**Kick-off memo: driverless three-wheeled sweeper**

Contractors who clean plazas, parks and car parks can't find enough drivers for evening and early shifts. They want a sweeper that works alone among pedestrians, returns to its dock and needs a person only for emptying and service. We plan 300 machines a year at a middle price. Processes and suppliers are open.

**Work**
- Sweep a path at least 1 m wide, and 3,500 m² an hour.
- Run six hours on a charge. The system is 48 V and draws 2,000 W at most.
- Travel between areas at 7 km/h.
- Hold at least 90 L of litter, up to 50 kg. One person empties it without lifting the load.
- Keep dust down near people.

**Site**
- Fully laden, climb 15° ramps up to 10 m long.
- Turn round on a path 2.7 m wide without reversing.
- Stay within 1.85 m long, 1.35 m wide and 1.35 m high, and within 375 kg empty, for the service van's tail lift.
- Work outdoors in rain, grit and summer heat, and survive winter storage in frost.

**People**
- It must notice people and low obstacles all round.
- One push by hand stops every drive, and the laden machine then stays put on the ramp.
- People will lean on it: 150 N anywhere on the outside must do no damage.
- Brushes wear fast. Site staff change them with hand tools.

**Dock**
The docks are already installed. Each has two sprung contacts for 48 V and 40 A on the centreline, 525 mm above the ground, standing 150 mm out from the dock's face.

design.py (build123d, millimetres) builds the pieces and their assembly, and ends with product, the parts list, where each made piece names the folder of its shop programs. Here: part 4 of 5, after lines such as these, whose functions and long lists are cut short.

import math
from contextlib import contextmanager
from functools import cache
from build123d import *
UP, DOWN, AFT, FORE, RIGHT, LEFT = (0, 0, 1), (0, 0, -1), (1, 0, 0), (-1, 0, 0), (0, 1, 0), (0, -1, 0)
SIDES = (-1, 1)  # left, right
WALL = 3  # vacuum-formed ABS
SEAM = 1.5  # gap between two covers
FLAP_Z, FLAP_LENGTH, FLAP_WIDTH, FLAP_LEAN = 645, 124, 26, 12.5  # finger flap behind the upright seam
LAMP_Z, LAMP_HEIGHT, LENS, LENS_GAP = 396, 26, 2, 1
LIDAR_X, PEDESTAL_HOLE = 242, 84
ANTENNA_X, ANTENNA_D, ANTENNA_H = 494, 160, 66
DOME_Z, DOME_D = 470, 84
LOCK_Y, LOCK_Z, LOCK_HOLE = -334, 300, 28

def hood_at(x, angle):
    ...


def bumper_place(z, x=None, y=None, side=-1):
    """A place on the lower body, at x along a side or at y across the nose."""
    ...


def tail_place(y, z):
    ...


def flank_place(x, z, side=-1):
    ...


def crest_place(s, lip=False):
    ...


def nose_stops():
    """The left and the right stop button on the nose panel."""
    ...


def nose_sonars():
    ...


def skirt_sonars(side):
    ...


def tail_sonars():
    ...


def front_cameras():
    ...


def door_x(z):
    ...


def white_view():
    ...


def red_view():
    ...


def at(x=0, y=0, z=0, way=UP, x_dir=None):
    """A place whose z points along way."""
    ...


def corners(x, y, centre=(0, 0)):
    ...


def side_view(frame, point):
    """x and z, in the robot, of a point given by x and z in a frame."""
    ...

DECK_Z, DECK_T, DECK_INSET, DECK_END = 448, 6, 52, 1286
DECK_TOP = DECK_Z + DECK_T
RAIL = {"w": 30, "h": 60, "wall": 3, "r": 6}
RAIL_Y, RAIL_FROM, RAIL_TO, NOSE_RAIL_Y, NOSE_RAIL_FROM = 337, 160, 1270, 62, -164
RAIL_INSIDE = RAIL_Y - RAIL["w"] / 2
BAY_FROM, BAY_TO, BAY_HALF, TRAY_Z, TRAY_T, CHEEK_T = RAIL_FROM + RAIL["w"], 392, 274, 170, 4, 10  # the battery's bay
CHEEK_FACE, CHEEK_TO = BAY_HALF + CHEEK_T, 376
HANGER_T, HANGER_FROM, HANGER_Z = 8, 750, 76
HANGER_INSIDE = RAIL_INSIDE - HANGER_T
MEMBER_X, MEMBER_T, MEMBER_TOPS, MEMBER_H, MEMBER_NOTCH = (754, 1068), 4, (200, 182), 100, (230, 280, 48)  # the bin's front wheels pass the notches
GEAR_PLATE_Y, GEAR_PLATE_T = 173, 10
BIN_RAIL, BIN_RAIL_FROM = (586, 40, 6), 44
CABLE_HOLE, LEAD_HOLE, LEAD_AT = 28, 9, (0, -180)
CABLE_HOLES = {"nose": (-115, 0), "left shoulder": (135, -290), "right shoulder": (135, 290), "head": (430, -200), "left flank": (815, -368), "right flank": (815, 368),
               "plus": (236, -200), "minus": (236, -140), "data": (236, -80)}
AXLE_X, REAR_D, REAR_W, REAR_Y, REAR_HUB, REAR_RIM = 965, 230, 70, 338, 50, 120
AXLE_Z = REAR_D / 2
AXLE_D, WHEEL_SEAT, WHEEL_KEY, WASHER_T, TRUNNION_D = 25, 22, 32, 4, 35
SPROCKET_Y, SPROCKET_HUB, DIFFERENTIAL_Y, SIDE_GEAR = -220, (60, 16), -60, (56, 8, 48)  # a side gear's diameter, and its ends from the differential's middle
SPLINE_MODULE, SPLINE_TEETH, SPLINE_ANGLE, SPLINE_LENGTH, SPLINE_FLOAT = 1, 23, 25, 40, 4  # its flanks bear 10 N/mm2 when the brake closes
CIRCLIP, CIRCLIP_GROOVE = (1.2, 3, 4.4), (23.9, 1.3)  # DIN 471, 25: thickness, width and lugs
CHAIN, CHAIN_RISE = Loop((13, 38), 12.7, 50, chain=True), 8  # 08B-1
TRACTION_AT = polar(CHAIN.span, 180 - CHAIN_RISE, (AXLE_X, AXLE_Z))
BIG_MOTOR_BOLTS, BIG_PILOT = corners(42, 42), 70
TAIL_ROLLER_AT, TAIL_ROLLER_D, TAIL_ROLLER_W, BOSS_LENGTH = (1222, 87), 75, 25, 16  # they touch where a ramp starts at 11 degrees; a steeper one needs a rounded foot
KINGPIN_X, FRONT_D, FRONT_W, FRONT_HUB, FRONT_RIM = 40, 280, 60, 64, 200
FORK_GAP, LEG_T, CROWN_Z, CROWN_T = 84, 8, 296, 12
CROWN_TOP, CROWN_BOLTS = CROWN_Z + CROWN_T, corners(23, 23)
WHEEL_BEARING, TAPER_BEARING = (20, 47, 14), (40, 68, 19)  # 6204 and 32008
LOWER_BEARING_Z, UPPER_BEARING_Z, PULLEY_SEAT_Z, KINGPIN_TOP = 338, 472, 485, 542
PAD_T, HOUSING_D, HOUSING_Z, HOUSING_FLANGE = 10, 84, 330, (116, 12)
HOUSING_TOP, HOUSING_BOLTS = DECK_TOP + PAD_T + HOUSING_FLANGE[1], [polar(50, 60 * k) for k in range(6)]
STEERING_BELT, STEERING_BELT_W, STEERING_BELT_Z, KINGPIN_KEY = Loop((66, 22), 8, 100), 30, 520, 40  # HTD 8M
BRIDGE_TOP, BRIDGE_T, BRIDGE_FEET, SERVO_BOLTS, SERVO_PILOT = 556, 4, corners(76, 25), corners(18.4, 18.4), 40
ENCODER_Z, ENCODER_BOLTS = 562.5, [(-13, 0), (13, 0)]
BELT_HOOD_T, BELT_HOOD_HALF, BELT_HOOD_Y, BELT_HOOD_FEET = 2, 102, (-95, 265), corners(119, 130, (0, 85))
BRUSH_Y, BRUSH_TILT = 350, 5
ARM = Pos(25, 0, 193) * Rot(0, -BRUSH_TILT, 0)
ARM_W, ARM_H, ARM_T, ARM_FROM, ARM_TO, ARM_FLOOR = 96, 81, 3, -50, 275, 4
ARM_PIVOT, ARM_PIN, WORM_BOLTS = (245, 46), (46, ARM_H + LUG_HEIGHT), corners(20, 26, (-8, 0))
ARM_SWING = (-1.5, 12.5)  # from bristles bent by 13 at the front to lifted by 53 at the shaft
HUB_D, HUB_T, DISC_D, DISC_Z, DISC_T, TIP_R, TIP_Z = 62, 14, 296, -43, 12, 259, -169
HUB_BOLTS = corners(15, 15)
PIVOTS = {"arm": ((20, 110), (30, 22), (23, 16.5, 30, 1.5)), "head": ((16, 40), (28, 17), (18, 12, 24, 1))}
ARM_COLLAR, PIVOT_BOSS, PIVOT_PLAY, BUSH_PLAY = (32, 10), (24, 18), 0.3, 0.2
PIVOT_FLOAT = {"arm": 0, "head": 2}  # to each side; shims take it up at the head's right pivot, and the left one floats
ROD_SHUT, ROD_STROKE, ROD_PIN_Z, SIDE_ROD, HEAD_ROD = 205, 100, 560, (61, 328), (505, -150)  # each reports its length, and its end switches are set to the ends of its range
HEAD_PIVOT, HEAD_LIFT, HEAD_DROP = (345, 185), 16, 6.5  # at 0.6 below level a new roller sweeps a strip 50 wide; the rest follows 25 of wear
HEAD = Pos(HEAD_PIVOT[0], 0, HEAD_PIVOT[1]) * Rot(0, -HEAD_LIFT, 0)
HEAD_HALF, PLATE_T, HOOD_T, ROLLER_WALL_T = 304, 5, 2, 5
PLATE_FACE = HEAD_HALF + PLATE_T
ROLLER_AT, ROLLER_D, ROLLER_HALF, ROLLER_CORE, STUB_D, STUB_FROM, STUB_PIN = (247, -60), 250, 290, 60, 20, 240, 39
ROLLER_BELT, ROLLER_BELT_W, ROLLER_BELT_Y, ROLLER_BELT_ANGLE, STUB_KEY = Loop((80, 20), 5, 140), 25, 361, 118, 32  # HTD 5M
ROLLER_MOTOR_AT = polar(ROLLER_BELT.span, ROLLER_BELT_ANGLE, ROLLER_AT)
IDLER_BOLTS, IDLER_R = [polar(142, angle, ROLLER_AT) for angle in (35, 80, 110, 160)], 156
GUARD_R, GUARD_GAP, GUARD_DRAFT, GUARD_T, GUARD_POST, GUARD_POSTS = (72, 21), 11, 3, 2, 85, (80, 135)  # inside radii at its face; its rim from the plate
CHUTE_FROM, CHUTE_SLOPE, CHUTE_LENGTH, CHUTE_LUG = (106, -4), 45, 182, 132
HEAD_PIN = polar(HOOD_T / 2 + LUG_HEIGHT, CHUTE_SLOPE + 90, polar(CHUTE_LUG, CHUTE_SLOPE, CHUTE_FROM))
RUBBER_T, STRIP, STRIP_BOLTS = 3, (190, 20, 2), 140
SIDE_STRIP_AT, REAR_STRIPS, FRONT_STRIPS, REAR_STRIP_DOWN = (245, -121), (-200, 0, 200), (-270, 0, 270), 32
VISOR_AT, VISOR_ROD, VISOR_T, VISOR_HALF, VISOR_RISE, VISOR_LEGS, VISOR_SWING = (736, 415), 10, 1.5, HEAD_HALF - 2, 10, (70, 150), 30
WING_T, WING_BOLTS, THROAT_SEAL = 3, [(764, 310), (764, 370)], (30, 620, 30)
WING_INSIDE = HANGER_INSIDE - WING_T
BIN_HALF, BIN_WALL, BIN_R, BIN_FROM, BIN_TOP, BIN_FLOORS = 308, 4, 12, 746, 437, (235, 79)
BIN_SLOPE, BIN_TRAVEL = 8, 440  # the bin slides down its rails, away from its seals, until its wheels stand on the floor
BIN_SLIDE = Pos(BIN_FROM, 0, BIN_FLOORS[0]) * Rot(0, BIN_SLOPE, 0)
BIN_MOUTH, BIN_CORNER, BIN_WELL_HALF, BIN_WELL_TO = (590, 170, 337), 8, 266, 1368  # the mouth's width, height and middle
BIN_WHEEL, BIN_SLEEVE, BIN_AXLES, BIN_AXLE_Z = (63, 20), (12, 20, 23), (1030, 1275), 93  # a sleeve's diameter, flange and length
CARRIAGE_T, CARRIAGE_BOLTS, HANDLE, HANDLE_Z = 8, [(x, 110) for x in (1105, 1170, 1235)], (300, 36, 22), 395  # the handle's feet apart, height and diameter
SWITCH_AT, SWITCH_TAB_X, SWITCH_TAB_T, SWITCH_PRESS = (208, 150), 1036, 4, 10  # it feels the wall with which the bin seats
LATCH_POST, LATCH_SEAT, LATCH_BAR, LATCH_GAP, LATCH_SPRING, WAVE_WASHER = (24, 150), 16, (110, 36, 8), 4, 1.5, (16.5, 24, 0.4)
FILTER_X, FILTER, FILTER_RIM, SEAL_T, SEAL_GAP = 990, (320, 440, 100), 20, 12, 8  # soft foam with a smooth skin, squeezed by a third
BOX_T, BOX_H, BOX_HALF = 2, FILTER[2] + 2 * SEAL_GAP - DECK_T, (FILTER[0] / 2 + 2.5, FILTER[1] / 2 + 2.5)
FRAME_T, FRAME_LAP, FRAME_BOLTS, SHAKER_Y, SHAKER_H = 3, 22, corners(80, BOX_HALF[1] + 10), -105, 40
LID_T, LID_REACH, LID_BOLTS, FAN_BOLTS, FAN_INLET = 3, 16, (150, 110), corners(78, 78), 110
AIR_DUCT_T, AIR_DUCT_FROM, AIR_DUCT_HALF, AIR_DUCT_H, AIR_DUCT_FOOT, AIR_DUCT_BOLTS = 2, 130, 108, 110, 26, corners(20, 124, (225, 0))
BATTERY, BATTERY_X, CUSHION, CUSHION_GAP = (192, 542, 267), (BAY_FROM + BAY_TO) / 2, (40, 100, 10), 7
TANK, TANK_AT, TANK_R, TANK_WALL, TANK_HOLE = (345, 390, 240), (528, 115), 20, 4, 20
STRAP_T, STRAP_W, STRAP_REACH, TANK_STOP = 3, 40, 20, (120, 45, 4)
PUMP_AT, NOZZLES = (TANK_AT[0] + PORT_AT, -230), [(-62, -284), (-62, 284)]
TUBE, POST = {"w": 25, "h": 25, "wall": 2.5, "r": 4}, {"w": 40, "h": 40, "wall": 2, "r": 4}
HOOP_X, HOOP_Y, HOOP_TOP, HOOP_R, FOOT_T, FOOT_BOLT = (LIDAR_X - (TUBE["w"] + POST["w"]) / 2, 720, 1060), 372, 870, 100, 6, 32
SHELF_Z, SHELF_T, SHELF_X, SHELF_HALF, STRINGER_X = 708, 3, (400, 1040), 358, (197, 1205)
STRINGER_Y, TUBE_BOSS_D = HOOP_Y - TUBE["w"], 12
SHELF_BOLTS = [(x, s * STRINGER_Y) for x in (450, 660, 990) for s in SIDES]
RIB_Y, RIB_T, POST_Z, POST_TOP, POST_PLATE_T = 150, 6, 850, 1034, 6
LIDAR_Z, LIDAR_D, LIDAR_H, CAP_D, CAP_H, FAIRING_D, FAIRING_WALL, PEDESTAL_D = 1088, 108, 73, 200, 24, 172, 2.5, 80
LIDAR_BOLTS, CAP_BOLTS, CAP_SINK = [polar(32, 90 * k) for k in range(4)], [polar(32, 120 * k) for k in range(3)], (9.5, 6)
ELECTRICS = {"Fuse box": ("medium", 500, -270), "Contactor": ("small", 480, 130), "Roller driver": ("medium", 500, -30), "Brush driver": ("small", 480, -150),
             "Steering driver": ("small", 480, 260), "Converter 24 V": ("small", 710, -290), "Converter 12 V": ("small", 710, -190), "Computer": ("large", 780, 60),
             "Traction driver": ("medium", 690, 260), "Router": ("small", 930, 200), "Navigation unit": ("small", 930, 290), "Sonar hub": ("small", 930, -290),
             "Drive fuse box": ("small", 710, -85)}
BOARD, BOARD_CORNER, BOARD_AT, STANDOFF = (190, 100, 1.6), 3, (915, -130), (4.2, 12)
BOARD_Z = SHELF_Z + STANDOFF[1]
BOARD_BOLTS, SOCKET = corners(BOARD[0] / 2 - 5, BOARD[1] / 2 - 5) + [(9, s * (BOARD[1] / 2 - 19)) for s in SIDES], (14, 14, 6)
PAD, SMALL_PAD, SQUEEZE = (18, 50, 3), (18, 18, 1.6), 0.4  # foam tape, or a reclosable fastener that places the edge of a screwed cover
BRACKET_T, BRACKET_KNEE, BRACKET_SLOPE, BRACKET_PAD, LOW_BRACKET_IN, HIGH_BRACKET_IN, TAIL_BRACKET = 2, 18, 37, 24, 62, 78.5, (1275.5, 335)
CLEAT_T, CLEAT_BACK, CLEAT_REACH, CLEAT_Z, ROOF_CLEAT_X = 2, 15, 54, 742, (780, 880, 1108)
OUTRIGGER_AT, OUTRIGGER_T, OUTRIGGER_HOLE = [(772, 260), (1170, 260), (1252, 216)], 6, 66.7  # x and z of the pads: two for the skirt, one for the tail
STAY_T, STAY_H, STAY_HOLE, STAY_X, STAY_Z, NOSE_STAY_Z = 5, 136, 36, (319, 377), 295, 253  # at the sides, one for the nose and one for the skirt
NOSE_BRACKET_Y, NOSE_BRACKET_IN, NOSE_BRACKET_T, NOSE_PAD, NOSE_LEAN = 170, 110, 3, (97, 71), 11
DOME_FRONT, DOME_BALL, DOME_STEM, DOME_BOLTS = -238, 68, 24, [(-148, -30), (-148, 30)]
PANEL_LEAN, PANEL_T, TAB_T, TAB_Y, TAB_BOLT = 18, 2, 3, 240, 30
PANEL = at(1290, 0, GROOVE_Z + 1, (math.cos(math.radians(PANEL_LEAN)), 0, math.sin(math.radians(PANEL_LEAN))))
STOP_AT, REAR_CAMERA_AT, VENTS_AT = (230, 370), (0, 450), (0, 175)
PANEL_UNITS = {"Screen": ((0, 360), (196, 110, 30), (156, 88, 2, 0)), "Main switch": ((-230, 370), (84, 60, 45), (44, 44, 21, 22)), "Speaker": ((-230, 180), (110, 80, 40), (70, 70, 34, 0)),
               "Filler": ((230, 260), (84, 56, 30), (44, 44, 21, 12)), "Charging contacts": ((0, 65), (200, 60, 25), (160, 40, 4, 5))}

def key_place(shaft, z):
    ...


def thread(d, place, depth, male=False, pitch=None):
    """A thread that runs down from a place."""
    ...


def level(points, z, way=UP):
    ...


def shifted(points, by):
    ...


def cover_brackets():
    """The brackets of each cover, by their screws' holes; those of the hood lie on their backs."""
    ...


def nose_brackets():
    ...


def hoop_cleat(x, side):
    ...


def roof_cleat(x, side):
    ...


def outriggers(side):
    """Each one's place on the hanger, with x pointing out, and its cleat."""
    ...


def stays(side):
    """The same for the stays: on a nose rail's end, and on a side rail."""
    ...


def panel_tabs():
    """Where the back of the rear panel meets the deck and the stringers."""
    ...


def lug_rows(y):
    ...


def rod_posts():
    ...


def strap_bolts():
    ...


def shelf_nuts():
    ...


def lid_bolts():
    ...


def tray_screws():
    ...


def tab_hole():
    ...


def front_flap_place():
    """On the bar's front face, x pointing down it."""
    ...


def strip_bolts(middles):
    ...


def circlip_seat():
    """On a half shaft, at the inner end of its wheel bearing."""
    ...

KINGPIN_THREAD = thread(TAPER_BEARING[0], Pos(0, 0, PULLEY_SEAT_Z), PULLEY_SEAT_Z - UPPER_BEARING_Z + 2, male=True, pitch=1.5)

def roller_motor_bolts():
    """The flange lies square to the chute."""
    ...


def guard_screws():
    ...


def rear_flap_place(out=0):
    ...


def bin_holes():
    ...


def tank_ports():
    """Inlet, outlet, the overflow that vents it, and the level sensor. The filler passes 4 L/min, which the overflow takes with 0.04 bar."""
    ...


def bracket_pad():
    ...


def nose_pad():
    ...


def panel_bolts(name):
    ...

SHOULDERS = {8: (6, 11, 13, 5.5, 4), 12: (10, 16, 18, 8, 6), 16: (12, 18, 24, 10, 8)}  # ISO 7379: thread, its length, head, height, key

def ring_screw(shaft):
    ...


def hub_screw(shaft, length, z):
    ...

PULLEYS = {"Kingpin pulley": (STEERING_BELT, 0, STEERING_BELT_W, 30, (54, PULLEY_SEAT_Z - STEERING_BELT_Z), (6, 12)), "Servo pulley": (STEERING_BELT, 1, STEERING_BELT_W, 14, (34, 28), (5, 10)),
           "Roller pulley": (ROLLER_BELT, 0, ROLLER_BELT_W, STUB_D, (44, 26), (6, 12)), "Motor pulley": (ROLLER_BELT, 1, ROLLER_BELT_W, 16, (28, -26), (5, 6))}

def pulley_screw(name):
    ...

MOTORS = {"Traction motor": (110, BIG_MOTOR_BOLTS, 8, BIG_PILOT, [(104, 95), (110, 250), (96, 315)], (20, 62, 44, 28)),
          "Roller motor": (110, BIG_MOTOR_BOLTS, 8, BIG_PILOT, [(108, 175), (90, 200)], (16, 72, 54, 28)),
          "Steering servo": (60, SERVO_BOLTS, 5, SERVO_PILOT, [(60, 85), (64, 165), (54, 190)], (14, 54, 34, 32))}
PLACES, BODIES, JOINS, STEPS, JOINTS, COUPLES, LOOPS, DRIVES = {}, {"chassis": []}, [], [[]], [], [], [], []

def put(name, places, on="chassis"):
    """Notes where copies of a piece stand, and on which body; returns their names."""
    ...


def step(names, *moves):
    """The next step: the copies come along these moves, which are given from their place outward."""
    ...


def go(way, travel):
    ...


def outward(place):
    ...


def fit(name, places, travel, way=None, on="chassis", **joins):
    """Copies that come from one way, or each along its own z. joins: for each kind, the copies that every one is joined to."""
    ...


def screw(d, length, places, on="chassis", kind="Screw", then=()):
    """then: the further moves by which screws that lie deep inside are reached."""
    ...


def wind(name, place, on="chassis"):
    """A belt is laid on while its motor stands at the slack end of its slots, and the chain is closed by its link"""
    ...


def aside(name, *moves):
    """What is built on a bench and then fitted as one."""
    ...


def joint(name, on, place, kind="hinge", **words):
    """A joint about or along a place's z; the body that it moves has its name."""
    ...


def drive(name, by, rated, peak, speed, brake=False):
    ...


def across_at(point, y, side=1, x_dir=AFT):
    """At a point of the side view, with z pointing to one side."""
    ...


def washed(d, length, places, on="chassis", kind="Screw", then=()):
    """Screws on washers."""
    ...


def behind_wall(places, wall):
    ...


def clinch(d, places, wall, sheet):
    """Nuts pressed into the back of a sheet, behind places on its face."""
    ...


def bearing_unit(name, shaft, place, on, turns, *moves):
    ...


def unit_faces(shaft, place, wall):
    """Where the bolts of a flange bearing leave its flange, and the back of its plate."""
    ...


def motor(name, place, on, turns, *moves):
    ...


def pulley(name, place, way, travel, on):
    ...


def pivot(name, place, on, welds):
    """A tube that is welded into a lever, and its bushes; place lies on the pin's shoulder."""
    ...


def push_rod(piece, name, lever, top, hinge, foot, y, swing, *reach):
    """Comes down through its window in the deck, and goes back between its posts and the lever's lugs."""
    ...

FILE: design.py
def flap(name, place, strips, on):
    fit(name, [place], 30, on=on)
    fit("Clamp strip", [place * Pos(0, y, RUBBER_T) for y in strips], 30, on=on)
    screw(5, 10, [place * Pos(x, y, RUBBER_T + STRIP[2]) for x, y in strip_bolts(strips)], on, "Button screw")


WORDS = dict(zip(SIDES, ("left", "right")))
HERE, BELT_WAY = Location(), (Rot(0, -ROLLER_BELT_ANGLE, 0) * Pos(1, 0, 0)).position


def panel_tab(place, onto):
    with aside(f"panel tab {len(PLACES.get('Panel tab', [])) + 1}", go(UP, 60)):
        clinch(6, [place * tab_hole()], TAB_T, fit("Panel tab", [place], 60, weld=onto))


def latch_seat():
    """On the post's shoulder."""
    return tail_place(LOCK_Y, LOCK_Z).offset(LATCH_GAP - LATCH_SPRING).location


def weld_chassis():
    deck, rail_z = fit("Deck", [Pos(0, 0, DECK_Z)], 100), DECK_Z - RAIL["h"] / 2
    rails = fit("Side rail", [Pos(RAIL_FROM, s * RAIL_Y, rail_z) for s in SIDES], 100, DOWN, weld=deck)
    cross = fit("Cross rail", [at(RAIL_FROM + RAIL["w"] / 2, -RAIL_INSIDE, rail_z, x_dir=RIGHT)], 100, DOWN, weld=deck + rails)
    for s, rail in zip(SIDES, rails):
        nose_rail = fit("Nose rail", [Pos(NOSE_RAIL_FROM, s * NOSE_RAIL_Y, rail_z)], 100, DOWN, weld=deck + cross)
        for (place, _), onto in zip(stays(s), (nose_rail, [rail], [rail])):
            fit("Stay", [place], 200, DOWN, weld=onto)
    fit("Steering pad", [Pos(KINGPIN_X, 0, DECK_TOP)], 50, weld=deck)
    fit("Rod post", level(rod_posts(), ROD_PIN_Z), 80, weld=deck)
    for place in panel_tabs()[:2]:
        panel_tab(place, deck)
    fit("Tank stop", [Pos(TANK_AT[0] + s * (TANK[0] + TANK_STOP[2] + 1) / 2, TANK_AT[1], DECK_TOP) for s in SIDES], 60, weld=deck)
    for s in SIDES:
        cheek = fit("Cheek", [Pos(0, s * (BAY_HALF + CHEEK_T / 2), 0)], 320, DOWN, weld=deck + cross)
        fit("Pivot boss", [across_at(HEAD_PIVOT, s * BAY_HALF, s)], 60, weld=cheek)
        fit("Arm pin", [across_at(side_view(ARM, ARM_PIVOT), s * CHEEK_FACE, s)], 60, weld=cheek)
    hangers = [fit("Hanger", [Pos(0, s * (HANGER_INSIDE + HANGER_T / 2), 0)], 400, DOWN, weld=[rail])[0] for s, rail in zip(SIDES, rails)]
    members = fit("Cross member", [Pos(x, 0, top) * Rot(0, 0, turn) for x, top, turn in zip(MEMBER_X, MEMBER_TOPS, (0, 180))], 160, DOWN, weld=hangers)
    fit("Gear plate", [Pos(0, s * GEAR_PLATE_Y, 0) for s in SIDES], 150, DOWN, weld=members)
    fit("Switch tab", [Pos(SWITCH_TAB_X, *SWITCH_AT)], 120, DOWN, weld=members[1:])
    fit("Latch post", [latch_seat()], 200, LEFT, weld=hangers[:1])
    for s, hanger in zip(SIDES, hangers):
        fit("Bin rail", [BIN_SLIDE * Pos(BIN_RAIL_FROM, s * (HANGER_INSIDE - BIN_RAIL[1] / 2), 0)], 620, Plane(BIN_SLIDE).x_dir, weld=[hanger])
        fit("Roller boss", [across_at(TAIL_ROLLER_AT, s * RAIL_INSIDE, s)], 100, weld=[hanger])
        fit("Outrigger", [place for place, _ in outriggers(s)], 100, (0, s, 0), weld=[hanger])
    walls = []
    for name, half, bolts, turns in (("Long filter wall", BOX_HALF[0], LID_BOLTS[0], (0, 180)), ("Short filter wall", BOX_HALF[1], LID_BOLTS[1], (90, 270))):
        for turn in turns:
            place = Pos(FILTER_X, 0, DECK_TOP) * Rot(0, 0, turn) * Pos(half, 0, 0)
            with aside(f"filter wall {len(walls) + 1}", go(UP, 150)):
                walls += fit(name, [place], 150, weld=deck + (walls[:2] if turn % 180 else []))
                clinch(5, [place * Pos(LID_REACH, s * bolts, BOX_H) for s in SIDES], BOX_T, walls[-1:])
    fit("Deck grommet", level(CABLE_HOLES.values(), DECK_TOP), 15, press=deck)


def fit_bin_switch():
    tab = at(SWITCH_TAB_X, *SWITCH_AT, AFT)
    with aside("bin switch", go(FORE, 40), go(DOWN, 200)):
        step(put("Bin switch", [tab]) + put("Switch plunger", [tab], "bin switch"), go(FORE, 1))
        fit("Switch nut", [tab * Rot(180, 0, 0)], 50, AFT)
    fit("Switch nut", [tab * Pos(0, 0, SWITCH_TAB_T)], 10)
    joint("bin switch", "chassis", tab, "slide", range=[-3, SWITCH_PRESS])  # it trips after 2, and the latched bin keeps it 3 to 10 in; without the bin, the brushes stand still

def fit_rear_axle():
    axle, face = (AXLE_X, AXLE_Z), GEAR_PLATE_Y - GEAR_PLATE_T / 2
    stage = at(TRACTION_AT[0], SPROCKET_Y, TRACTION_AT[1], LEFT, Vector(AXLE_X - TRACTION_AT[0], 0, AXLE_Z - TRACTION_AT[1]))
    traction = motor("Traction motor", across_at(TRACTION_AT, -face, -1, FORE), "chassis", "traction motor", go(RIGHT, 5), go(DOWN, 200))
    washed(8, 25, [across_at(p, -face - GEAR_PLATE_T, -1) for p in shifted(BIG_MOTOR_BOLTS, TRACTION_AT)])
    PLACES["Traction motor shaft"][0] = stage * Pos(0, 0, SPROCKET_Y + face)
    small = step(put("Small sprocket", [stage], "traction motor"), go(LEFT, 40), go(DOWN, 200))
    screw(6, 10, [stage * hub_screw(20, 10, -15)], "traction motor", "Set screw", [go(AFT, 50), go(DOWN, 200)])
    trunnions, bearings = ({s: across_at(axle, s * y, -s, (-s, 0, 0)) for s in SIDES} for y in (face, HANGER_INSIDE))
    with aside("axle", go(DOWN, 200)):
        case, large = put("Differential case", [across_at(axle, DIFFERENTIAL_Y)], "rear axle"), put("Large sprocket", [stage * Pos(CHAIN.span, 0, 0)], "rear axle")
        gears = {s: put("Side gear", [across_at(axle, DIFFERENTIAL_Y, s)], f"{WORDS[s]} wheel") for s in SIDES}
        units = put("Trunnion bearing housing", list(trunnions.values())) + put("Trunnion bearing ring", list(trunnions.values()), "rear axle")
        step(case + large + gears[-1] + gears[1] + units, go(DOWN, 1))
        screw(6, 6, [place * ring_screw(TRUNNION_D) for place in trunnions.values()], "rear axle", "Set screw")
        for s, word in WORDS.items():
            on, seat = f"{word} wheel", across_at(axle, s * REAR_Y, s)
            with aside(f"{word} half shaft", go((0, s, 0), 260)):
                shaft = fit("Long half shaft" if s > 0 else "Short half shaft", [seat], 50, on=on)
                fit("Circlip", [seat * Pos(0, 0, circlip_seat() - CIRCLIP[0])], 340, (0, -s, 0), on, snap=shaft)  # keeps the shaft from walking out
                screw(6, 6, [bearing_unit("Wheel bearing", AXLE_D, bearings[s], "chassis", on, go((0, s, 0), 120))], on, "Set screw")
    for s in SIDES:
        heads, nuts = unit_faces(TRUNNION_D, trunnions[s], GEAR_PLATE_T)
        screw(14, 45, heads, kind="Hexagon bolt")
        for nut in nuts:
            step(put("Lock nut M14", [nut]), go(outward(nut), 21), go(DOWN, 200))
        nuts, heads = unit_faces(AXLE_D, bearings[s], HANGER_T)
        screw(14, 45, heads, kind="Hexagon bolt")
        fit("Lock nut M14", nuts, 30)
    joint("rear axle", "chassis", across_at(axle, SPROCKET_Y, -1))
    COUPLES.append({"follows": "traction motor", "drive": "rear axle", "between": small + large, "belt": wind("Chain", stage)})  # still without the guard that it needs; the screwed skirt keeps hands 230 away, but the chain is bare when the left skirt or the bin is off
    drive("rear axle", traction, 48, 144, 1106, True)  # 2.55 N m through 7 and 38/13 at 92%; fully laden it climbs 5 degrees for good, and a ramp of 15, which asks 124, for 20 s
    for s, word in WORDS.items():
        on, seat = f"{word} wheel", across_at(axle, s * REAR_Y, s)
        fit("Key 6x32", [seat * key_place(WHEEL_SEAT, REAR_HUB / 2)], 10, on=on)
        step(put("Rear wheel", [seat], on) + put("Rear tyre", [seat * Pos(0, 0, REAR_W / 2)], on), go((0, s, 0), 120))
        fit("End washer", [seat * Pos(0, 0, REAR_HUB)], 60, on=on)
        screw(8, 20, [seat * Pos(0, 0, REAR_HUB + WASHER_T)], on)
        joint(on, "chassis", across_at(axle, s * HANGER_INSIDE, -1))
        COUPLES.append({"follows": on, "drive": "rear axle", "ratio": 1, "between": gears[s] + case, "unit": True})  # straight ahead; in a bend the two average 1
        boss = across_at(TAIL_ROLLER_AT, s * (RAIL_INSIDE + BOSS_LENGTH), s)
        fit("Tail roller", [boss], 60, on=f"{word} tail roller")
        fit("Tail roller screw", [boss], 50)
        joint(f"{word} tail roller", "chassis", boss)


def fit_steering():
    axis, stage = Pos(KINGPIN_X, 0, 0), at(KINGPIN_X, 0, STEERING_BELT_Z, x_dir=RIGHT)
    pin, hub, width = axis * Rot(0, 0, 90), across_at((KINGPIN_X, FRONT_D / 2), 0, -1), TAPER_BEARING[2]
    with aside("steering head", go(UP, 200)):
        housing = fit("Steering housing", [axis], 100)
        for z, way in ((LOWER_BEARING_Z + width, DOWN), (UPPER_BEARING_Z - width, UP)):
            cup, _ = step(put("Taper bearing cup", [axis * at(z=z, way=way)]) + put("Taper bearing cone", [axis * at(z=z, way=way)], "steering"), go(way, 40))
            JOINS.append([cup, housing[0], "press"])
        fit("Shaft seal", [axis * Pos(0, 0, HOUSING_Z)], 20, DOWN, press=housing)
    screw(8, 20, [axis * place for place in level(HOUSING_BOLTS, HOUSING_TOP)])
    with aside("fork", go(DOWN, 560)):
        crown = fit("Fork crown", [axis * Pos(0, 0, CROWN_Z)], 50, on="steering")
        fit("Fork leg", [Pos(KINGPIN_X, s * (FORK_GAP + LEG_T) / 2, FRONT_D / 2) for s in SIDES], 60, DOWN, "steering", weld=crown)
        fit("Kingpin", [pin], 30, on="steering")
        screw(8, 25, [axis * place for place in level(CROWN_BOLTS, CROWN_Z, DOWN)], "steering")
        with aside("front wheel", go(DOWN, 200)):
            wheel = step(put("Front wheel", [hub], "front wheel") + put("Front tyre", [hub], "front wheel"), go(UP, 1))
            fit("Front axle", [hub], 100, on="steering")
            for end in (hub, hub * Rot(180, 0, 0)):
                seat = end * Pos(0, 0, FRONT_HUB / 2 - WHEEL_BEARING[2])
                outer, _ = step(put("Hub bearing outer", [seat], "front wheel") + put("Hub bearing inner", [seat], "steering"), go(outward(end), 40))
                JOINS.append([outer, wheel[0], "press"])
                fit("Axle spacer", [end * Pos(0, 0, FRONT_HUB / 2)], 20, on="steering")
        screw(12, 25, [across_at((KINGPIN_X, FRONT_D / 2), s * (FORK_GAP / 2 + LEG_T), s) for s in SIDES], "steering")
    fit("Kingpin nut", [axis * Pos(0, 0, UPPER_BEARING_Z)], 90, on="steering")
    fit("Key 8x40", [pin * key_place(30, STEERING_BELT_Z - 4)], 10, on="steering")
    large = pulley("Kingpin pulley", stage, UP, 80, "steering")
    fit("Encoder magnet", [axis * Pos(0, 0, KINGPIN_TOP)], 10, on="steering", glue=["Kingpin-1"])
    bridge = Pos(KINGPIN_X, STEERING_BELT.span, DECK_TOP)
    with aside("steering drive", go(UP, 150)):
        fit("Servo bridge", [bridge], 50)
        servo = motor("Steering servo", at(KINGPIN_X, STEERING_BELT.span, BRIDGE_TOP, DOWN, RIGHT), "chassis", "steering servo", go(UP, 70))
        screw(5, 12, [bridge * place for place in level(SERVO_BOLTS, BRIDGE_TOP - BRIDGE_T - DECK_TOP, DOWN)])
        small = pulley("Servo pulley", stage * Pos(STEERING_BELT.span, 0, 0), DOWN, 100, "steering servo")
    COUPLES.append({"follows": "steering servo", "drive": "steering", "between": [small, large], "belt": wind("Steering belt", stage)})
    washed(6, 12, [bridge * place for place in level(BRIDGE_FEET, BRIDGE_T)])
    with aside("steering encoder", go(UP, 320)):
        fit("Belt hood", [axis * Pos(0, 0, DECK_TOP)], 50)
        fit("Steering encoder", [axis * Pos(0, 0, ENCODER_Z)], 30, DOWN)
        screw(3, 8, [axis * place for place in level(ENCODER_BOLTS, ENCODER_Z + BELT_HOOD_T)])
    screw(5, 8, [axis * place for place in level(BELT_HOOD_FEET, DECK_TOP + BELT_HOOD_T)])
    joint("steering", "chassis", axis * Pos(0, 0, LOWER_BEARING_Z), range=[-90, 90])  # while the rear axle pushes, the controller keeps within 70
    joint("front wheel", "steering", hub)
    drive("steering", servo, 50, 100, 90)  # 0.64 N m through 30 and 66/22; the gearbox limits the peak


def fit_throat():
    axis = across_at(VISOR_AT, 0, -1)
    fit("Throat seal", [Pos(VISOR_AT[0], 0, DECK_Z - THROAT_SEAL[2])], 300, DOWN, glue=["Deck-1"])  # lies on the visor's rod, and the bin presses on it
    with aside("throat", go(FORE, 50), go(DOWN, 450)):
        fit("Visor rod", [axis], 30, UP, "visor", weld=fit("Visor", [Pos(VISOR_AT[0], 0, VISOR_AT[1])], 30, on="visor"))
        for s in SIDES:
            fit("Wing", [Pos(0, s * (WING_INSIDE + WING_T / 2), 0)], 30, (0, s, 0))
    washed(5, 12, [across_at(bolt, s * RAIL_INSIDE, s) for s in SIDES for bolt in WING_BOLTS], kind="Button screw")
    joint("visor", "chassis", axis, range=[0, VISOR_SWING])


def roller_end(s, name, bearing, face, *reach):
    """A bearing on a plate's outer face, its stub, and the pin that takes the roller."""
    seat, stub_place = HEAD * across_at(ROLLER_AT, s * face, s, (s, 0, 0)), HEAD * across_at(ROLLER_AT, s * STUB_FROM, s, BELT_WAY)
    nuts, heads = unit_faces(STUB_D, seat, PLATE_T)
    screw(10, 30, heads, "head", "Button screw")
    set_screw = bearing_unit(bearing, STUB_D, seat, "head", "roller", go((0, s, 0), 60))
    fit("Lock nut M10", nuts, 30, on="head")
    copy = fit(name, [stub_place], 170, on="roller")
    screw(6, 6, [set_screw], "roller", "Set screw")
    pin = stub_place * at(25, 0, STUB_PIN, FORE)
    JOINS.append([*step(put("Roller pin", [pin], "roller"), go(outward(pin), 60), *reach), *copy, "press"])
    flap("Side flap", HEAD * across_at(SIDE_STRIP_AT, s * face, s, DOWN), [0], "head")


def fit_head():
    on, along = "head", lambda point, y, side=1: HEAD * across_at(point, y, side)
    stage, boss_end = HEAD * across_at(ROLLER_AT, ROLLER_BELT_Y, 1, BELT_WAY), BAY_HALF + PIVOT_BOSS[1]
    with aside("sweeping head", go(DOWN, 480)):
        hood = fit("Roller hood", [HEAD], 50, on=on)
        fit("Lug", [HEAD * Pos(HEAD_PIN[0], y, HEAD_PIN[1]) * Rot(0, -CHUTE_SLOPE, 0) for y in lug_rows(HEAD_ROD[1])], 80, on=on, weld=hood)
        plates = [fit(name, [HEAD * Pos(0, s * (HEAD_HALF + PLATE_T / 2), 0)], 50, (0, s, 0), on, weld=hood)[0] for s, name in zip(SIDES, ("Arch plate", "Head plate"))]
        fit("Roller wall", [HEAD], 80, Plane(HEAD).x_dir, on, weld=plates)
        fit("Flap bar", [HEAD * front_flap_place()], 60, on=on, weld=plates)
        for s, plate in zip(SIDES, plates):
            pivot("head", along((0, 0), s * boss_end, s), on, [plate])
        roller_end(1, "Drive stub", "Drive bearing", PLATE_FACE, go(DOWN, 200))
        fit("Key 6x32", [stage * key_place(STUB_D, 4)], 10, on="roller")
        large = pulley("Roller pulley", stage, RIGHT, 60, "roller")
        roller_motor = motor("Roller motor", along(ROLLER_MOTOR_AT, HEAD_HALF) * Rot(0, 0, -CHUTE_SLOPE), on, "roller motor", go(LEFT, 80), go(outward(HEAD), 150))
        PLACES["Roller motor shaft"][0] = stage * Pos(ROLLER_BELT.span, 0, HEAD_HALF - ROLLER_BELT_Y)
        washed(8, 20, [along(p, PLATE_FACE) for p in roller_motor_bolts()], on)
        small = pulley("Motor pulley", stage * Pos(ROLLER_BELT.span, 0, 0), RIGHT, 60, "roller motor")
        COUPLES.append({"follows": "roller motor", "drive": "roller", "between": [small, large], "belt": wind("Roller belt", stage, on)})
        plate_face = stage * Pos(0, 0, PLATE_FACE - ROLLER_BELT_Y)
        fit("Guard post", [plate_face * Pos(x, 0, 0) for x in GUARD_POSTS], 100, on=on)
        fit("Belt guard", [plate_face], 100, on=on)
        screw(5, 10, [plate_face * place for place in guard_screws()], on, "Button screw")
        flap("Front flap", HEAD * front_flap_place(), FRONT_STRIPS, on)
        flap("Rear flap", HEAD * rear_flap_place(), REAR_STRIPS, on)
    fit("Pivot shim", [across_at(HEAD_PIVOT, boss_end + y) for y in (0, PIVOTS["head"][0][1] - PIVOT_FLOAT["head"])], 200, DOWN)
    fit("Head pivot screw", [across_at(HEAD_PIVOT, s * boss_end, s) for s in SIDES], 70)
    push_rod("Head push rod", "head lift", on, (HEAD_ROD[0], ROD_PIN_Z), HEAD_PIVOT, side_view(HEAD, HEAD_PIN), HEAD_ROD[1], (0, HEAD_LIFT + HEAD_DROP), go(FORE, 250), go(DOWN, 340))
    core = stage * Pos(0, 0, -ROLLER_BELT_Y)
    fit("Roller", [core], 750, LEFT, "roller")  # to change it, the left skirt and the idler plate are unscrewed
    with aside("idler", go(LEFT, 200)):
        fit("Idler plate", [HEAD * Pos(0, -PLATE_FACE - PLATE_T / 2, 0)], 50, on=on)
        roller_end(-1, "Idler stub", "Roller bearing", PLATE_FACE + PLATE_T)
    screw(5, 10, [along(p, -PLATE_FACE - PLATE_T, -1) for p in IDLER_BOLTS], on)
    joint(on, "chassis", across_at(HEAD_PIVOT, 0, -1), range=[-HEAD_LIFT - HEAD_DROP, 0])
    joint("roller", on, core)  # its bristles run forward on the floor, and throw the litter over it
    drive("roller", roller_motor, 16, 40, 2700)  # 4.2 N m at 1800 rpm, through 80/20


def fit_battery():
    """Foam under the deck holds it down in its tray."""
    fit("Cushion", [Pos(BATTERY_X + 20, s * 190, DECK_Z - CUSHION[2]) for s in SIDES], 400, DOWN, glue=["Deck-1"])
    with aside("battery pack", go(DOWN, 480)):
        fit("Battery tray", [HERE], 50)
        fit("Battery", [Pos(BATTERY_X, 0, TRAY_Z + TRAY_T)], 200)
    screw(8, 12, tray_screws())


def fit_arm(s):
    word, frame = WORDS[s], Pos(0, s * BRUSH_Y, 0) * ARM
    on, brush, hinge = f"{word} arm", f"{word} brush", side_view(ARM, ARM_PIVOT)
    collar = across_at(hinge, s * (CHEEK_FACE + ARM_COLLAR[1]), s)
    with aside(on, go((0, s, 0), 220)):
        arm = fit("Brush arm", [frame], 50, on=on)
        fit("Arm end", [frame * Pos(ARM_FROM, 0, 0)], 30, -Plane(frame).x_dir, on, weld=arm)
        fit("Lug", [frame * Pos(ARM_PIN[0], y, ARM_PIN[1]) for y in lug_rows(s * (SIDE_ROD[1] - BRUSH_Y))], 50, on=on, weld=arm)
        pivot("arm", collar, on, arm)
        fit("Arm grommet", [frame * Pos(ARM_PIVOT[0] - 40, 0, ARM_H)], 15, on=on, press=arm)
        worm = step(put("Brush motor", [frame], on) + put("Brush motor shaft", [frame], brush), go(-outward(frame), 100))
        screw(6, 12, [frame * place for place in level(WORM_BOLTS, ARM_H)], on)
        fit("Arm floor", [frame], 70, -outward(frame), on)
        screw(6, 12, [frame * place for place in level(WORM_BOLTS, 0, DOWN)], on, "Button screw")
        hub = fit("Brush hub", [frame * Pos(0, 0, DISC_Z)], 40, -outward(frame), brush)
        fit("Hub pin", [frame * at(-30, 0, DISC_Z + HUB_T / 2, AFT)], 70, on=brush, press=hub)
    end = collar * Pos(0, 0, PIVOTS["arm"][0][1])
    fit("End washer", [end], 30)
    screw(8, 20, [end * Pos(0, 0, WASHER_T)])
    push_rod("Push rod", f"{word} lift", on, (SIDE_ROD[0], ROD_PIN_Z), hinge, side_view(ARM, ARM_PIN), s * SIDE_ROD[1], ARM_SWING)
    joint(on, "chassis", across_at(hinge, s * BRUSH_Y), range=list(ARM_SWING))
    joint(brush, on, frame if s > 0 else frame * Rot(180, 0, 0))  # both sweep their leading edges inward
    drive(brush, worm, 6, 12, 600)  # 0.29 N m at 3000 rpm, through a worm of 30


def fit_deck_units():
    frame, lid = Pos(FILTER_X, 0, DECK_Z), Pos(FILTER_X, 0, DECK_TOP + BOX_H)
    with aside("filter lid", go(UP, 80)):
        sheet, top = fit("Filter lid", [lid], 30), lid * Pos(0, 0, LID_T)
        clinch(5, [top * place for place in level(FAN_BOLTS + AIR_DUCT_BOLTS, 0)], LID_T, sheet)
        fit("Dust seal", [lid * Pos(0, 0, -SEAL_T)], 30, DOWN, glue=sheet)
        fit("Shaker", [lid * Pos(0, SHAKER_Y, -CUSHION_GAP)], 60, DOWN, glue=fit("Cushion", [lid * Pos(0, SHAKER_Y, -CUSHION[2])], 30, DOWN, glue=sheet))
        fit("Lid grommet", [top * Pos(*LEAD_AT)], 15, press=sheet)
        fan = step(put("Fan case", [top]) + put("Impeller", [top], "fan"), go(UP, 30))
        screw(5, 10, [top * place for place in level(FAN_BOLTS, 4)])
    screw(5, 8, [lid * place for place in level(lid_bolts(), LID_T)])
    fit("Air duct", [top], 120)
    screw(5, 8, [top * place for place in level(AIR_DUCT_BOLTS, AIR_DUCT_T)])
    with aside("filter", go(DOWN, 130), go(AFT, 620)):
        sheet = fit("Filter frame", [frame], 30)
        fit("Dust seal", [frame * Pos(0, 0, -FRAME_T - SEAL_T)], 30, DOWN, glue=sheet)
        fit("Dust seal", [frame], 30, glue=sheet)
        fit("Filter", [frame * Pos(0, 0, SEAL_GAP)], 30)
    screw(5, 8, [frame * place for place in level(FRAME_BOLTS, -FRAME_T, DOWN)], kind="Button screw")
    joint("fan", "chassis", lid)
    drive("fan", fan, 0.25, 0.5, 27000)
    tank = Pos(*TANK_AT, DECK_TOP)
    with aside("tank", go(UP, 100)):
        shell = fit("Water tank", [tank], 50)
        fit("Tank fitting", [tank * port for port in tank_ports()[:-1]], 30, press=shell)
        fit("Level sensor", [tank * tank_ports()[-1]], 30, press=shell)
    with aside("strap", go(UP, 260)):
        fit("Cushion", [tank * Pos(0, 0, TANK[2] + CUSHION_GAP - CUSHION[2])], 260, DOWN, glue=fit("Tank strap", [tank], 260))
    screw(5, 8, [tank * bolt for bolt in level(strap_bolts(), STRAP_T)])
    fit("Pump", [Pos(*PUMP_AT, DECK_TOP)], 80)
    screw(5, 8, level(corners(32, 40, PUMP_AT), DECK_TOP + 3))
    fit("Nozzle", level(NOZZLES, DECK_TOP), 30)


def bond(name, places, pads, cover):
    """Brackets, each on a pad of foam tape that lies on the inside of a cover; what sticks by itself is listed as glued"""
    for place, pad in zip(places, pads):
        fit(name, [place], 25, -outward(pad), glue=fit("Tape pad", [pad], 25, -outward(pad), glue=cover))


def cleat_pads(cleats):
    return [place * Pos(0, 0, SQUEEZE - PAD[2]) for place in cleats]


def bracket_screws(brackets, *then):
    screw(6, 8, [Pos(place.position.X, place.position.Y, DECK_TOP + BRACKET_T) for place in brackets], kind="Button screw", then=then)


def cleat_screws(cleats):
    """A cleat is screwed to a roof rib, or to a hoop's boss, which is reached from the rear panel's opening."""
    for cleat in cleats:
        on_hoop = abs(cleat.position.Z - CLEAT_Z) < 20
        reach = (abs(cleat.position.Y) - HOOP_Y) / abs(outward(cleat).Y) if on_hoop else CLEAT_REACH
        place = cleat * at(CLEAT_T - CLEAT_BACK, 0, 0, AFT) * Pos(0, -reach, 0)
        screw(6, 10 if on_hoop else 8, [place], kind="Button screw", then=[Vector(0, -cleat.position.Y / 4, 80), go(AFT, 1100)] * on_hoop)


@contextmanager
def cover(name, *moves, cleats=(), low=(), pads=(), reach=()):
    """A cover with its brackets, and what else is fitted to it on the bench; then its screws.
    low: the stays and outriggers under which it has cleats, each with its hole; pads: those that stand for its brackets; reach: the way of the brackets' screws."""
    brackets, bonded = [] if pads else cover_brackets().get(name, []), [*cleats, *(cleat for _, cleat, _ in low)]
    with aside(name.lower(), *moves):
        copy = fit(name, [HERE], 50, glue=pads)
        bond("Cover bracket", brackets, [place * bracket_pad() for place in brackets], copy)
        bond("Cleat", bonded, cleat_pads(bonded), copy)
        yield copy
    bracket_screws(brackets, *reach)
    cleat_screws(cleats)
    screw(6, 8, [place * at(hole, 0, -CLEAT_T, DOWN) for place, _, hole in low], kind="Button screw")


def hang(name, side):
    """The brackets that place a screwed cover's edge; returns their pads."""
    brackets = cover_brackets()[name]
    holders = step(put("Cover bracket", brackets), go(UP, 40), go((0, side, 0), 200))
    bracket_screws(brackets, go(UP, 30), go((0, side, 0), 200))
    return [fit("Reclosable pad", [place * bracket_pad()], 150, (0, side, 0), glue=[holder])[0] for holder, place in zip(holders, brackets)]


def low_seats(side):
    """From the nose back: two for the nose, three for the skirt, and one for the tail."""
    return [(*pair, STAY_HOLE) for pair in stays(side)] + [(*pair, OUTRIGGER_HOLE) for pair in outriggers(side)]


def lamp(colour, side, skin, view):
    way = view[0].z_dir * (1 if view[0].z_dir.Y < 0 else -1)
    way = Vector(way.X, -side * way.Y, 0)
    fit(f"{colour.title()} lens {WORDS[side]}", [HERE], 40, way, glue=fit(f"{colour.title()} lamp {WORDS[side]}", [HERE], 40, way, glue=skin))


def sonars(places, skin):
    fit("Sonar", [plane.location for plane in places], 40, press=skin)


def fit_lower_covers():
    with cover("Lower nose", go(FORE, 650), low=low_seats(-1)[:2] + low_seats(1)[:2]) as nose:
        sonars(nose_sonars(), nose)
        for plane in front_cameras():
            fit("Camera", [plane.location], 40, -plane.z_dir, press=nose)
        pads = fit("Small tape pad", [bumper_place(LAMP_Z, y=y, side=s).offset(-0.3).location for s in SIDES for y in (60, 180, 285)], 10, glue=nose)
        fit("Front strip", [HERE], 60, FORE, glue=pads)
        for s in SIDES:
            lamp("white", s, nose, white_view())
    for (s, word), sonar in zip(WORDS.items(), tail_sonars()):
        with cover(f"Lower tail {word}", go(AFT, 240), low=low_seats(s)[5:]) as tail:
            sonars([sonar], tail)
            lamp("red", s, tail, red_view())


def fit_upper_frame():
    shelf_top = SHELF_Z + SHELF_T
    with aside("upper frame", go(UP, 300)):
        stringers = [put("Stringer", [Pos(STRINGER_X[0], s * STRINGER_Y, SHELF_Z - TUBE["h"] / 2)])[0] for s in SIDES]
        hoops = fit("Hoop", [Pos(HOOP_X[0], 0, 0)], 450, weld=stringers)
        step(stringers, go(DOWN, 300))
        hoops += fit("Hoop", [Pos(x, 0, 0) for x in HOOP_X[1:]], 450, weld=stringers)
        for x, hoop in zip(HOOP_X, hoops):
            fit("Hoop foot", [Pos(x, s * HOOP_Y, DECK_TOP) for s in SIDES], 30, DOWN, weld=[hoop])
            fit("Tube boss", [at(x + TUBE["w"] / 2, s * HOOP_Y, CLEAT_Z, AFT) for s in SIDES], 40, weld=[hoop])
        fit("Roof rib", [Pos(0, s * RIB_Y, 0) for s in SIDES], 60, weld=hoops[1:])
        fit("Post plate", [Pos(LIDAR_X, 0, POST_TOP)], 30, weld=fit("Lidar post", [at(LIDAR_X, 0, POST_Z, FORE, UP)], 200, UP, weld=hoops[:1]))
        fit("Deck grommet", [Pos(LIDAR_X, 0, POST_TOP + POST_PLATE_T)], 15, press=["Post plate-1"])
        for k, (tab, stringer) in enumerate(zip(panel_tabs()[2:], stringers)):
            fit("Tube boss", level(SHELF_BOLTS[k::2], SHELF_Z), 40, weld=[stringer])
            panel_tab(tab, [stringer])
        with aside("electrics", go(UP, 45), go(FORE, 1000)):
            shelf, posts = fit("Shelf", [Pos(0, 0, SHELF_Z)], 50), shifted(BOARD_BOLTS, BOARD_AT)
            clinch(4, level(shelf_nuts(), shelf_top), SHELF_T, shelf)
            fit("Standoff", level(posts, SHELF_Z), 20, DOWN, press=shelf)
            for name, (_, *centre) in ELECTRICS.items():
                fit(name, [Pos(*centre, shelf_top)], 80)
            fit("Controller board", [Pos(*BOARD_AT, BOARD_Z)], 30)
            screw(3, 8, level(posts, BOARD_Z + BOARD[2]))
            fit("Board cover", [Pos(*BOARD_AT, shelf_top)], 80)
            screw(4, 8, level(shelf_nuts(), shelf_top + 3))
        screw(6, 12, level(SHELF_BOLTS, shelf_top))
    screw(6, 12, level([p for x in HOOP_X for p in corners(FOOT_BOLT, HOOP_Y, (x, 0))], DECK_TOP + FOOT_T))


def stop_button(name, place, wall):
    """Through a cover's hole, with its nut behind the wall."""
    step(put("Stop button body", [place]) + put("Stop button head", [place], name), go(outward(place), 70))
    fit("Stop button nut", behind_wall([place], wall), 60)
    joint(name, "chassis", place * Rot(180, 0, 0), "slide", range=[0, 5])  # its spring and catch are inside the unit


def fit_hood():
    dome = fit("Dome housing", [HERE], 80)
    screw(5, 16, level(DOME_BOLTS, DECK_TOP + 10))
    fit("Dome sensor", [at(DOME_FRONT + 2, 0, DOME_Z, FORE, LEFT)], 60, glue=dome)
    for word in WORDS.values():
        with cover(f"Sill {word}", go(UP, 60), go(FORE, 200)):
            pass
    with cover("Nose panel", go(UP, 650), cleats=[roof_cleat(ROOF_CLEAT_X[0], s) for s in SIDES]) as panel:
        bond("Nose bracket", nose_brackets(), [place * nose_pad() for place in nose_brackets()], panel)
        strip = fit("Seam strip", [HERE], 60, DOWN, glue=panel)
        crest = crest_place(hood_at(ANTENNA_X, 0)).location
        fit("Antenna", [crest * Pos(0, 0, 2.1)], 40, glue=fit("Antenna gasket", [crest * Pos(0, 0, -0.9)], 10, glue=panel))
        fit("Antenna nut", behind_wall([crest], WALL + 0.15), 30)
        for word, plane in zip(WORDS.values(), nose_stops()):
            stop_button(f"{word} nose stop", plane.offset(-0.07).location, WALL + 0.07)  # the skin is slightly round here
    for s, place in zip(SIDES, nose_brackets()):
        screw(6, 10, [place * Pos(0, 0, NOSE_BRACKET_T)], kind="Button screw", then=[go(UP, 120), go(AFT, 60), go((0, s, 0), 500)])
    lidar, post = Pos(LIDAR_X, 0, LIDAR_Z), Pos(LIDAR_X, 0, 0)
    with aside("pedestal", go(UP, 80)):
        pedestal = fit("Lidar pedestal", [post], 80)
        fit("Pedestal seal", [post * Pos(0, 0, POST_TOP + POST_PLATE_T + 2)], 50, DOWN, glue=pedestal)
    fit("Lidar fairing", [post], 60, glue=pedestal)
    step(put("Lidar", [lidar]) + put("Lidar window", [lidar * Pos(0, 0, 18)]), go(UP, 40))
    for place in level(shifted(LIDAR_BOLTS, (LIDAR_X, 0)), POST_TOP, DOWN):
        side = LEFT if place.position.Y < -1 else RIGHT
        screw(5, 60, [place], then=[go(DOWN, 75), go(side, 60), go(AFT, 90), go(DOWN, 120), go(side, 500)])
    fit("Lidar cap", [lidar * Pos(0, 0, LIDAR_H)], 40)
    screw(5, 25, [lidar * place for place in level(CAP_BOLTS, LIDAR_H + CAP_H - CAP_SINK[1])])
    with cover("Rear roof", go(UP, 150), cleats=[roof_cleat(x, s) for x in ROOF_CLEAT_X[1:] for s in SIDES]) as roof:
        JOINS.append([*strip, *roof, "glue"])


def fit_rear_panel():
    with aside("rear panel", go(AFT, 300)):
        panel = fit("Rear panel", [PANEL], 50)
        for name, (centre, *_) in PANEL_UNITS.items():
            fit(name, [PANEL * Pos(*centre)], 50, -outward(PANEL))
            screw(4, 8, [PANEL * Pos(*bolt) for bolt in panel_bolts(name)], kind="Button screw")
        fit("Camera", [PANEL * Pos(*REAR_CAMERA_AT)], 40, -outward(PANEL), press=panel)
        stop_button("stop button", PANEL * Pos(*STOP_AT), PANEL_T)
    screw(6, 10, [tab * tab_hole() * Pos(0, 0, PANEL_T) for tab in panel_tabs()], kind="Button screw")


def fit_sides():
    """No cover comes off without a key: the skirts are screwed from below, and the upper sides from behind the rear panel."""
    for s, word in WORDS.items():
        way = go((0, s, 0), 250)
        with cover(f"Skirt {word}", way, low=low_seats(s)[2:5], pads=hang(f"Skirt {word}", s)) as skirt:
            sonars(skirt_sonars(s), skirt)
        with cover(f"Front side {word}", way, cleats=[hoop_cleat(x, s) for x in HOOP_X[:2]], pads=hang(f"Front side {word}", s)):
            pass
        with cover(f"Rear side {word}", Vector(2, 17 * s, 8), way, cleats=[hoop_cleat(HOOP_X[2], s)], reach=[Vector(0, -60 * s, 60), go(AFT, 500)]) as side:
            skin = flank_place(door_x(FLAP_Z) + FLAP_WIDTH / 2, FLAP_Z, s)
            place = at(*(skin.origin - skin.x_dir * FLAP_WIDTH / 2 - skin.z_dir * WALL / 2), skin.z_dir * -s, skin.x_dir) * Rot(0, 0, -FLAP_LEAN)
            inward = place if s > 0 else place * Rot(180, 0, 0)
            hinge = fit("Tape pad", [inward * Pos(FLAP_WIDTH + SEAM / 2, y, WALL / 2 - 0.2) for y in (-26, 26)], 20, glue=side)
            fit("Finger flap", [place], 20, skin.z_dir, glue=hinge)

def fit_bin_and_brushes():
    down_rails = Plane(BIN_SLIDE).x_dir
    with aside("bin", go(down_rails, BIN_TRAVEL), go(AFT, 260)):
        hopper = fit("Bin", [HERE], 50, on="bin")
        fit("Sill lip", [HERE], 20, on="bin", clamp=hopper)
        fit("Bin handle", [tail_place(0, HANDLE_Z).location], 50, on="bin")
        for s, word in WORDS.items():
            fit("Carriage plate", [Pos(0, s * (BIN_WELL_HALF + CARRIAGE_T / 2), 0)], 80, (0, s, 0), "bin")
            for end, x, y, way in zip(("front", "rear"), BIN_AXLES, (BIN_WELL_HALF, BIN_WELL_HALF + CARRIAGE_T), (-s, s)):
                hub, name = across_at((x, BIN_AXLE_Z), s * y, way), f"{word} {end} bin wheel"
                step(put("Bin wheel", [hub], name) + put("Bin wheel sleeve", [hub], "bin"), go(outward(hub), 40))
                screw(8, 30, [hub * Pos(0, 0, BIN_SLEEVE[2])], "bin")
                joint(name, "bin", hub)
        inside = behind_wall(bin_holes(), BIN_WALL)
        washed(8, 12, inside[:-2], "bin", then=[go(UP, 220), go(FORE, 540)])
        washed(8, 20, inside[-2:], "bin")
    joint("bin", "chassis", BIN_SLIDE * at(way=AFT), "slide", range=[0, BIN_TRAVEL], comes_out=True, after={"latch": 90})
    seat = latch_seat()
    end = seat * Pos(0, 0, LATCH_SPRING + LATCH_BAR[2])
    spring = fit("Wave washer", [seat], 30)
    joint("latch", "chassis", seat, holds_by=spring + fit("Latch bar", [seat * Pos(0, 0, LATCH_SPRING)], 30, on="latch"))
    fit("End washer", [end], 30)
    screw(8, 16, [end * Pos(0, 0, WASHER_T)], kind="Button screw")
    for s, word in WORDS.items():
        frame = Pos(0, s * BRUSH_Y, 0) * ARM
        fit("Side brush", [frame], 200, -outward(frame), f"{word} brush")
        screw(6, 25, [frame * place for place in level(HUB_BOLTS, DISC_Z - DISC_T, DOWN)], f"{word} brush")


weld_chassis()
fit_bin_switch()
fit_rear_axle()
fit_steering()
fit_throat()
fit_head()
fit_battery()
for side in SIDES:
    fit_arm(side)
fit_deck_units()
fit_lower_covers()
fit_upper_frame()
fit_hood()
fit_sides()
fit_rear_panel()
fit_bin_and_brushes()

# ---------------------------------------------------------------- the pieces
STEEL, STRONG_STEEL, SHAFT_STEEL, ALLOY = "mild steel S235", "structural steel S355", "steel C45", "aluminium 6061-T6"
SILVER, GLOSS = "#c4c6c8 paint", "black paint"
MADE = {
    (STEEL, "#1d1e20 paint"): "Deck, Side rail, Cross rail, Nose rail, Steering pad, Rod post, Panel tab, Cheek, Battery tray, Hanger, Cross member, Gear plate, Bin rail, Roller boss, "
                              "Outrigger, Stay, Visor, Visor rod, Wing, Carriage plate, Filter frame, Tank stop, Long filter wall, Short filter wall, Fork crown, Fork leg, Servo bridge, Belt hood, Roller hood, Lug, Head plate, Arch plate, Idler plate, Roller wall, Head pivot, "
                              "Flap bar, Brush arm, Arm end, Arm pivot, Arm floor, Pivot boss, Latch post, Switch tab, Tube boss, Tank strap, Stringer, Hoop, Hoop foot, Roof rib, Lidar post, Post plate",
    (STEEL, "zinc steel"): "End washer, Axle spacer, Clamp strip, Latch bar",
    (STRONG_STEEL, "#1d1e20 paint"): "Arm pin",
    (STRONG_STEEL, "zinc steel"): "Cover bracket, Cleat, Nose bracket",
    (SHAFT_STEEL, "blackened steel"): "Short half shaft, Long half shaft, Kingpin, Front axle, Drive stub, Idler stub, Steering housing",
    ("aluminium 5052-H32", "aluminium"): "Shelf, Filter lid, Air duct",
    ("aluminium 5052-H32", GLOSS): "Rear panel",
    (ALLOY, "#1d1e20 paint"): "Brush hub, Lidar pedestal, Lidar cap",
    ("ABS", SILVER): "Front side left, Front side right, Rear side left, Rear side right, Lower nose, Skirt left, Skirt right, Lower tail left, Lower tail right, Finger flap",
    ("ABS", GLOSS): "Nose panel, Rear roof, Sill left, Sill right, Lidar fairing",
    ("ABS", "#1d1e20 plastic"): "Belt guard",
    ("PA12", GLOSS): "Dome housing",
    ("PC", "#151618 plastic"): "Front strip",
    ("PC", "white plastic"): "White lens left, White lens right",
    ("PC", "#e02020 plastic"): "Red lens left, Red lens right",
    ("rubber EPDM", "black rubber"): "Front flap, Rear flap, Side flap, Sill lip",
    ("foam", "dark grey foam"): "Dust seal",
    ("HDPE", "#3a3c40 plastic"): "Bin",
    ("HDPE", "white plastic"): "Water tank",
    ("FR4", "green"): "Controller board",
}
PIECES = {name: {"folder": name.lower().replace(" ", "_"), "material": material, "finish": finish} for (material, finish), names in MADE.items() for name in names.split(", ")}
for name in ("Lower nose", "Skirt left", "Skirt right", "Lower tail left", "Lower tail right"):
    PIECES[name]["inside"] = "#1d1e20 plastic"  # the sheet is black, and painted outside only
PIECES["Kingpin"]["threads"] = [KINGPIN_THREAD]


def buy(sold_as, material, finish, parts, threads=None):
    """parts: the grams of each piece of the unit; threads: those of the pieces that have any."""
    for name, grams in parts.items():
        PIECES[name] = {"bought": sold_as, "material": material, "finish": finish.get(name) if isinstance(finish, dict) else finish, "grams": grams}
        if name in (threads or {}):
            PIECES[name]["threads"] = threads[name]


def tapped(d, depth, places):
    return [thread(d, place, depth) for place in places]


for name in PLACES:
    for kind, standard in (("Screw M", "ISO4762"), ("Button screw M", "ISO7380"), ("Set screw M", "ISO4026"), ("Hexagon bolt M", "ISO4017"),
                           ("Lock nut M", "ISO7040"), ("Clinch nut M", "CLINCH"), ("Washer M", "ISO7089")):
        if name.startswith(kind):
            PIECES[name] = {"bought": f"{standard} {name.split()[-1]}"}
PIECES.update({"Standoff": {"bought": f"STANDOFF M3x{STANDOFF[1]}"}, "Encoder magnet": {"bought": "MAGNET 10x3"}})
for name, d, length, grams in (("Rod pin", 8, 30, 19), ("Tail roller screw", 12, TAIL_ROLLER_W, 45), ("Head pivot screw", *PIVOTS["head"][0], 110)):
    size, reach = SHOULDERS[d][:2]
    buy(f"shoulder screw {d} x {length}, M{size}, ISO 7379, 12.9", "alloy steel 12.9", "blackened steel", {name: grams}, {name: [thread(size, HERE, reach, male=True)]})
DIFFERENTIAL = f"bevel differential gearbox for splines of {SPLINE_TEETH} teeth, with sprocket 08B-1, 38 teeth, in two flange bearings UCFL207"
for name, shaft, sold_as, grams in (("Roller bearing", STUB_D, "two-bolt flange bearing UCFL204, bore 20", (390, 60)), ("Wheel bearing", AXLE_D, "two-bolt flange bearing UCFL205, bore 25", (535, 86)),
                                    ("Drive bearing", STUB_D, "rigid two-bolt flange housing with spigot 56, two bearings 6204-2RS and locking collar", (620, 130)), ("Trunnion bearing", TRUNNION_D, DIFFERENTIAL, (1035, 200))):
    buy(sold_as, "cast iron and bearing steel", "dark grey paint", {f"{name} housing": grams[0], f"{name} ring": grams[1]}, {f"{name} ring": tapped(6, 6, [ring_screw(shaft)])})
for name, (belt, wheel, width, shaft, _, (size, length)) in PULLEYS.items():
    buy(f"timing pulley HTD {belt.pitch}M, {belt.teeth[wheel]} teeth, {width} mm belt, bore {shaft}, keyway", "aluminium 6061", "aluminium",
        {name: {30: 1900, 14: 220, 20: 950, 16: 55}[shaft]}, {name: tapped(size, length, [pulley_screw(name)])})
for name, sold_as, grams in (("Traction motor", "brushless gear motor 48 V 800 W at 3000 rpm, 3800 at most, 7.7 N m peak, planetary 7:1, with encoder and spring brake of 8 N m with hand release", (10700, 300)),
                             ("Roller motor", "brushless motor 48 V 800 W 1800 rpm with Hall sensors", (6780, 220)),
                             ("Steering servo", "servo motor 48 V 200 W with encoder and planetary gearbox 30:1", (2300, 200))):
    buy(sold_as, "aluminium and steel", {name: "black paint", f"{name} shaft": "steel"}, {name: grams[0], f"{name} shaft": grams[1]}, {name: tapped(MOTORS[name][2], 14, level(MOTORS[name][1], 0))})
buy("taper roller bearing 32008, 40 x 68 x 19", "bearing steel 100Cr6", "ground steel", {"Taper bearing cup": 89, "Taper bearing cone": 181})
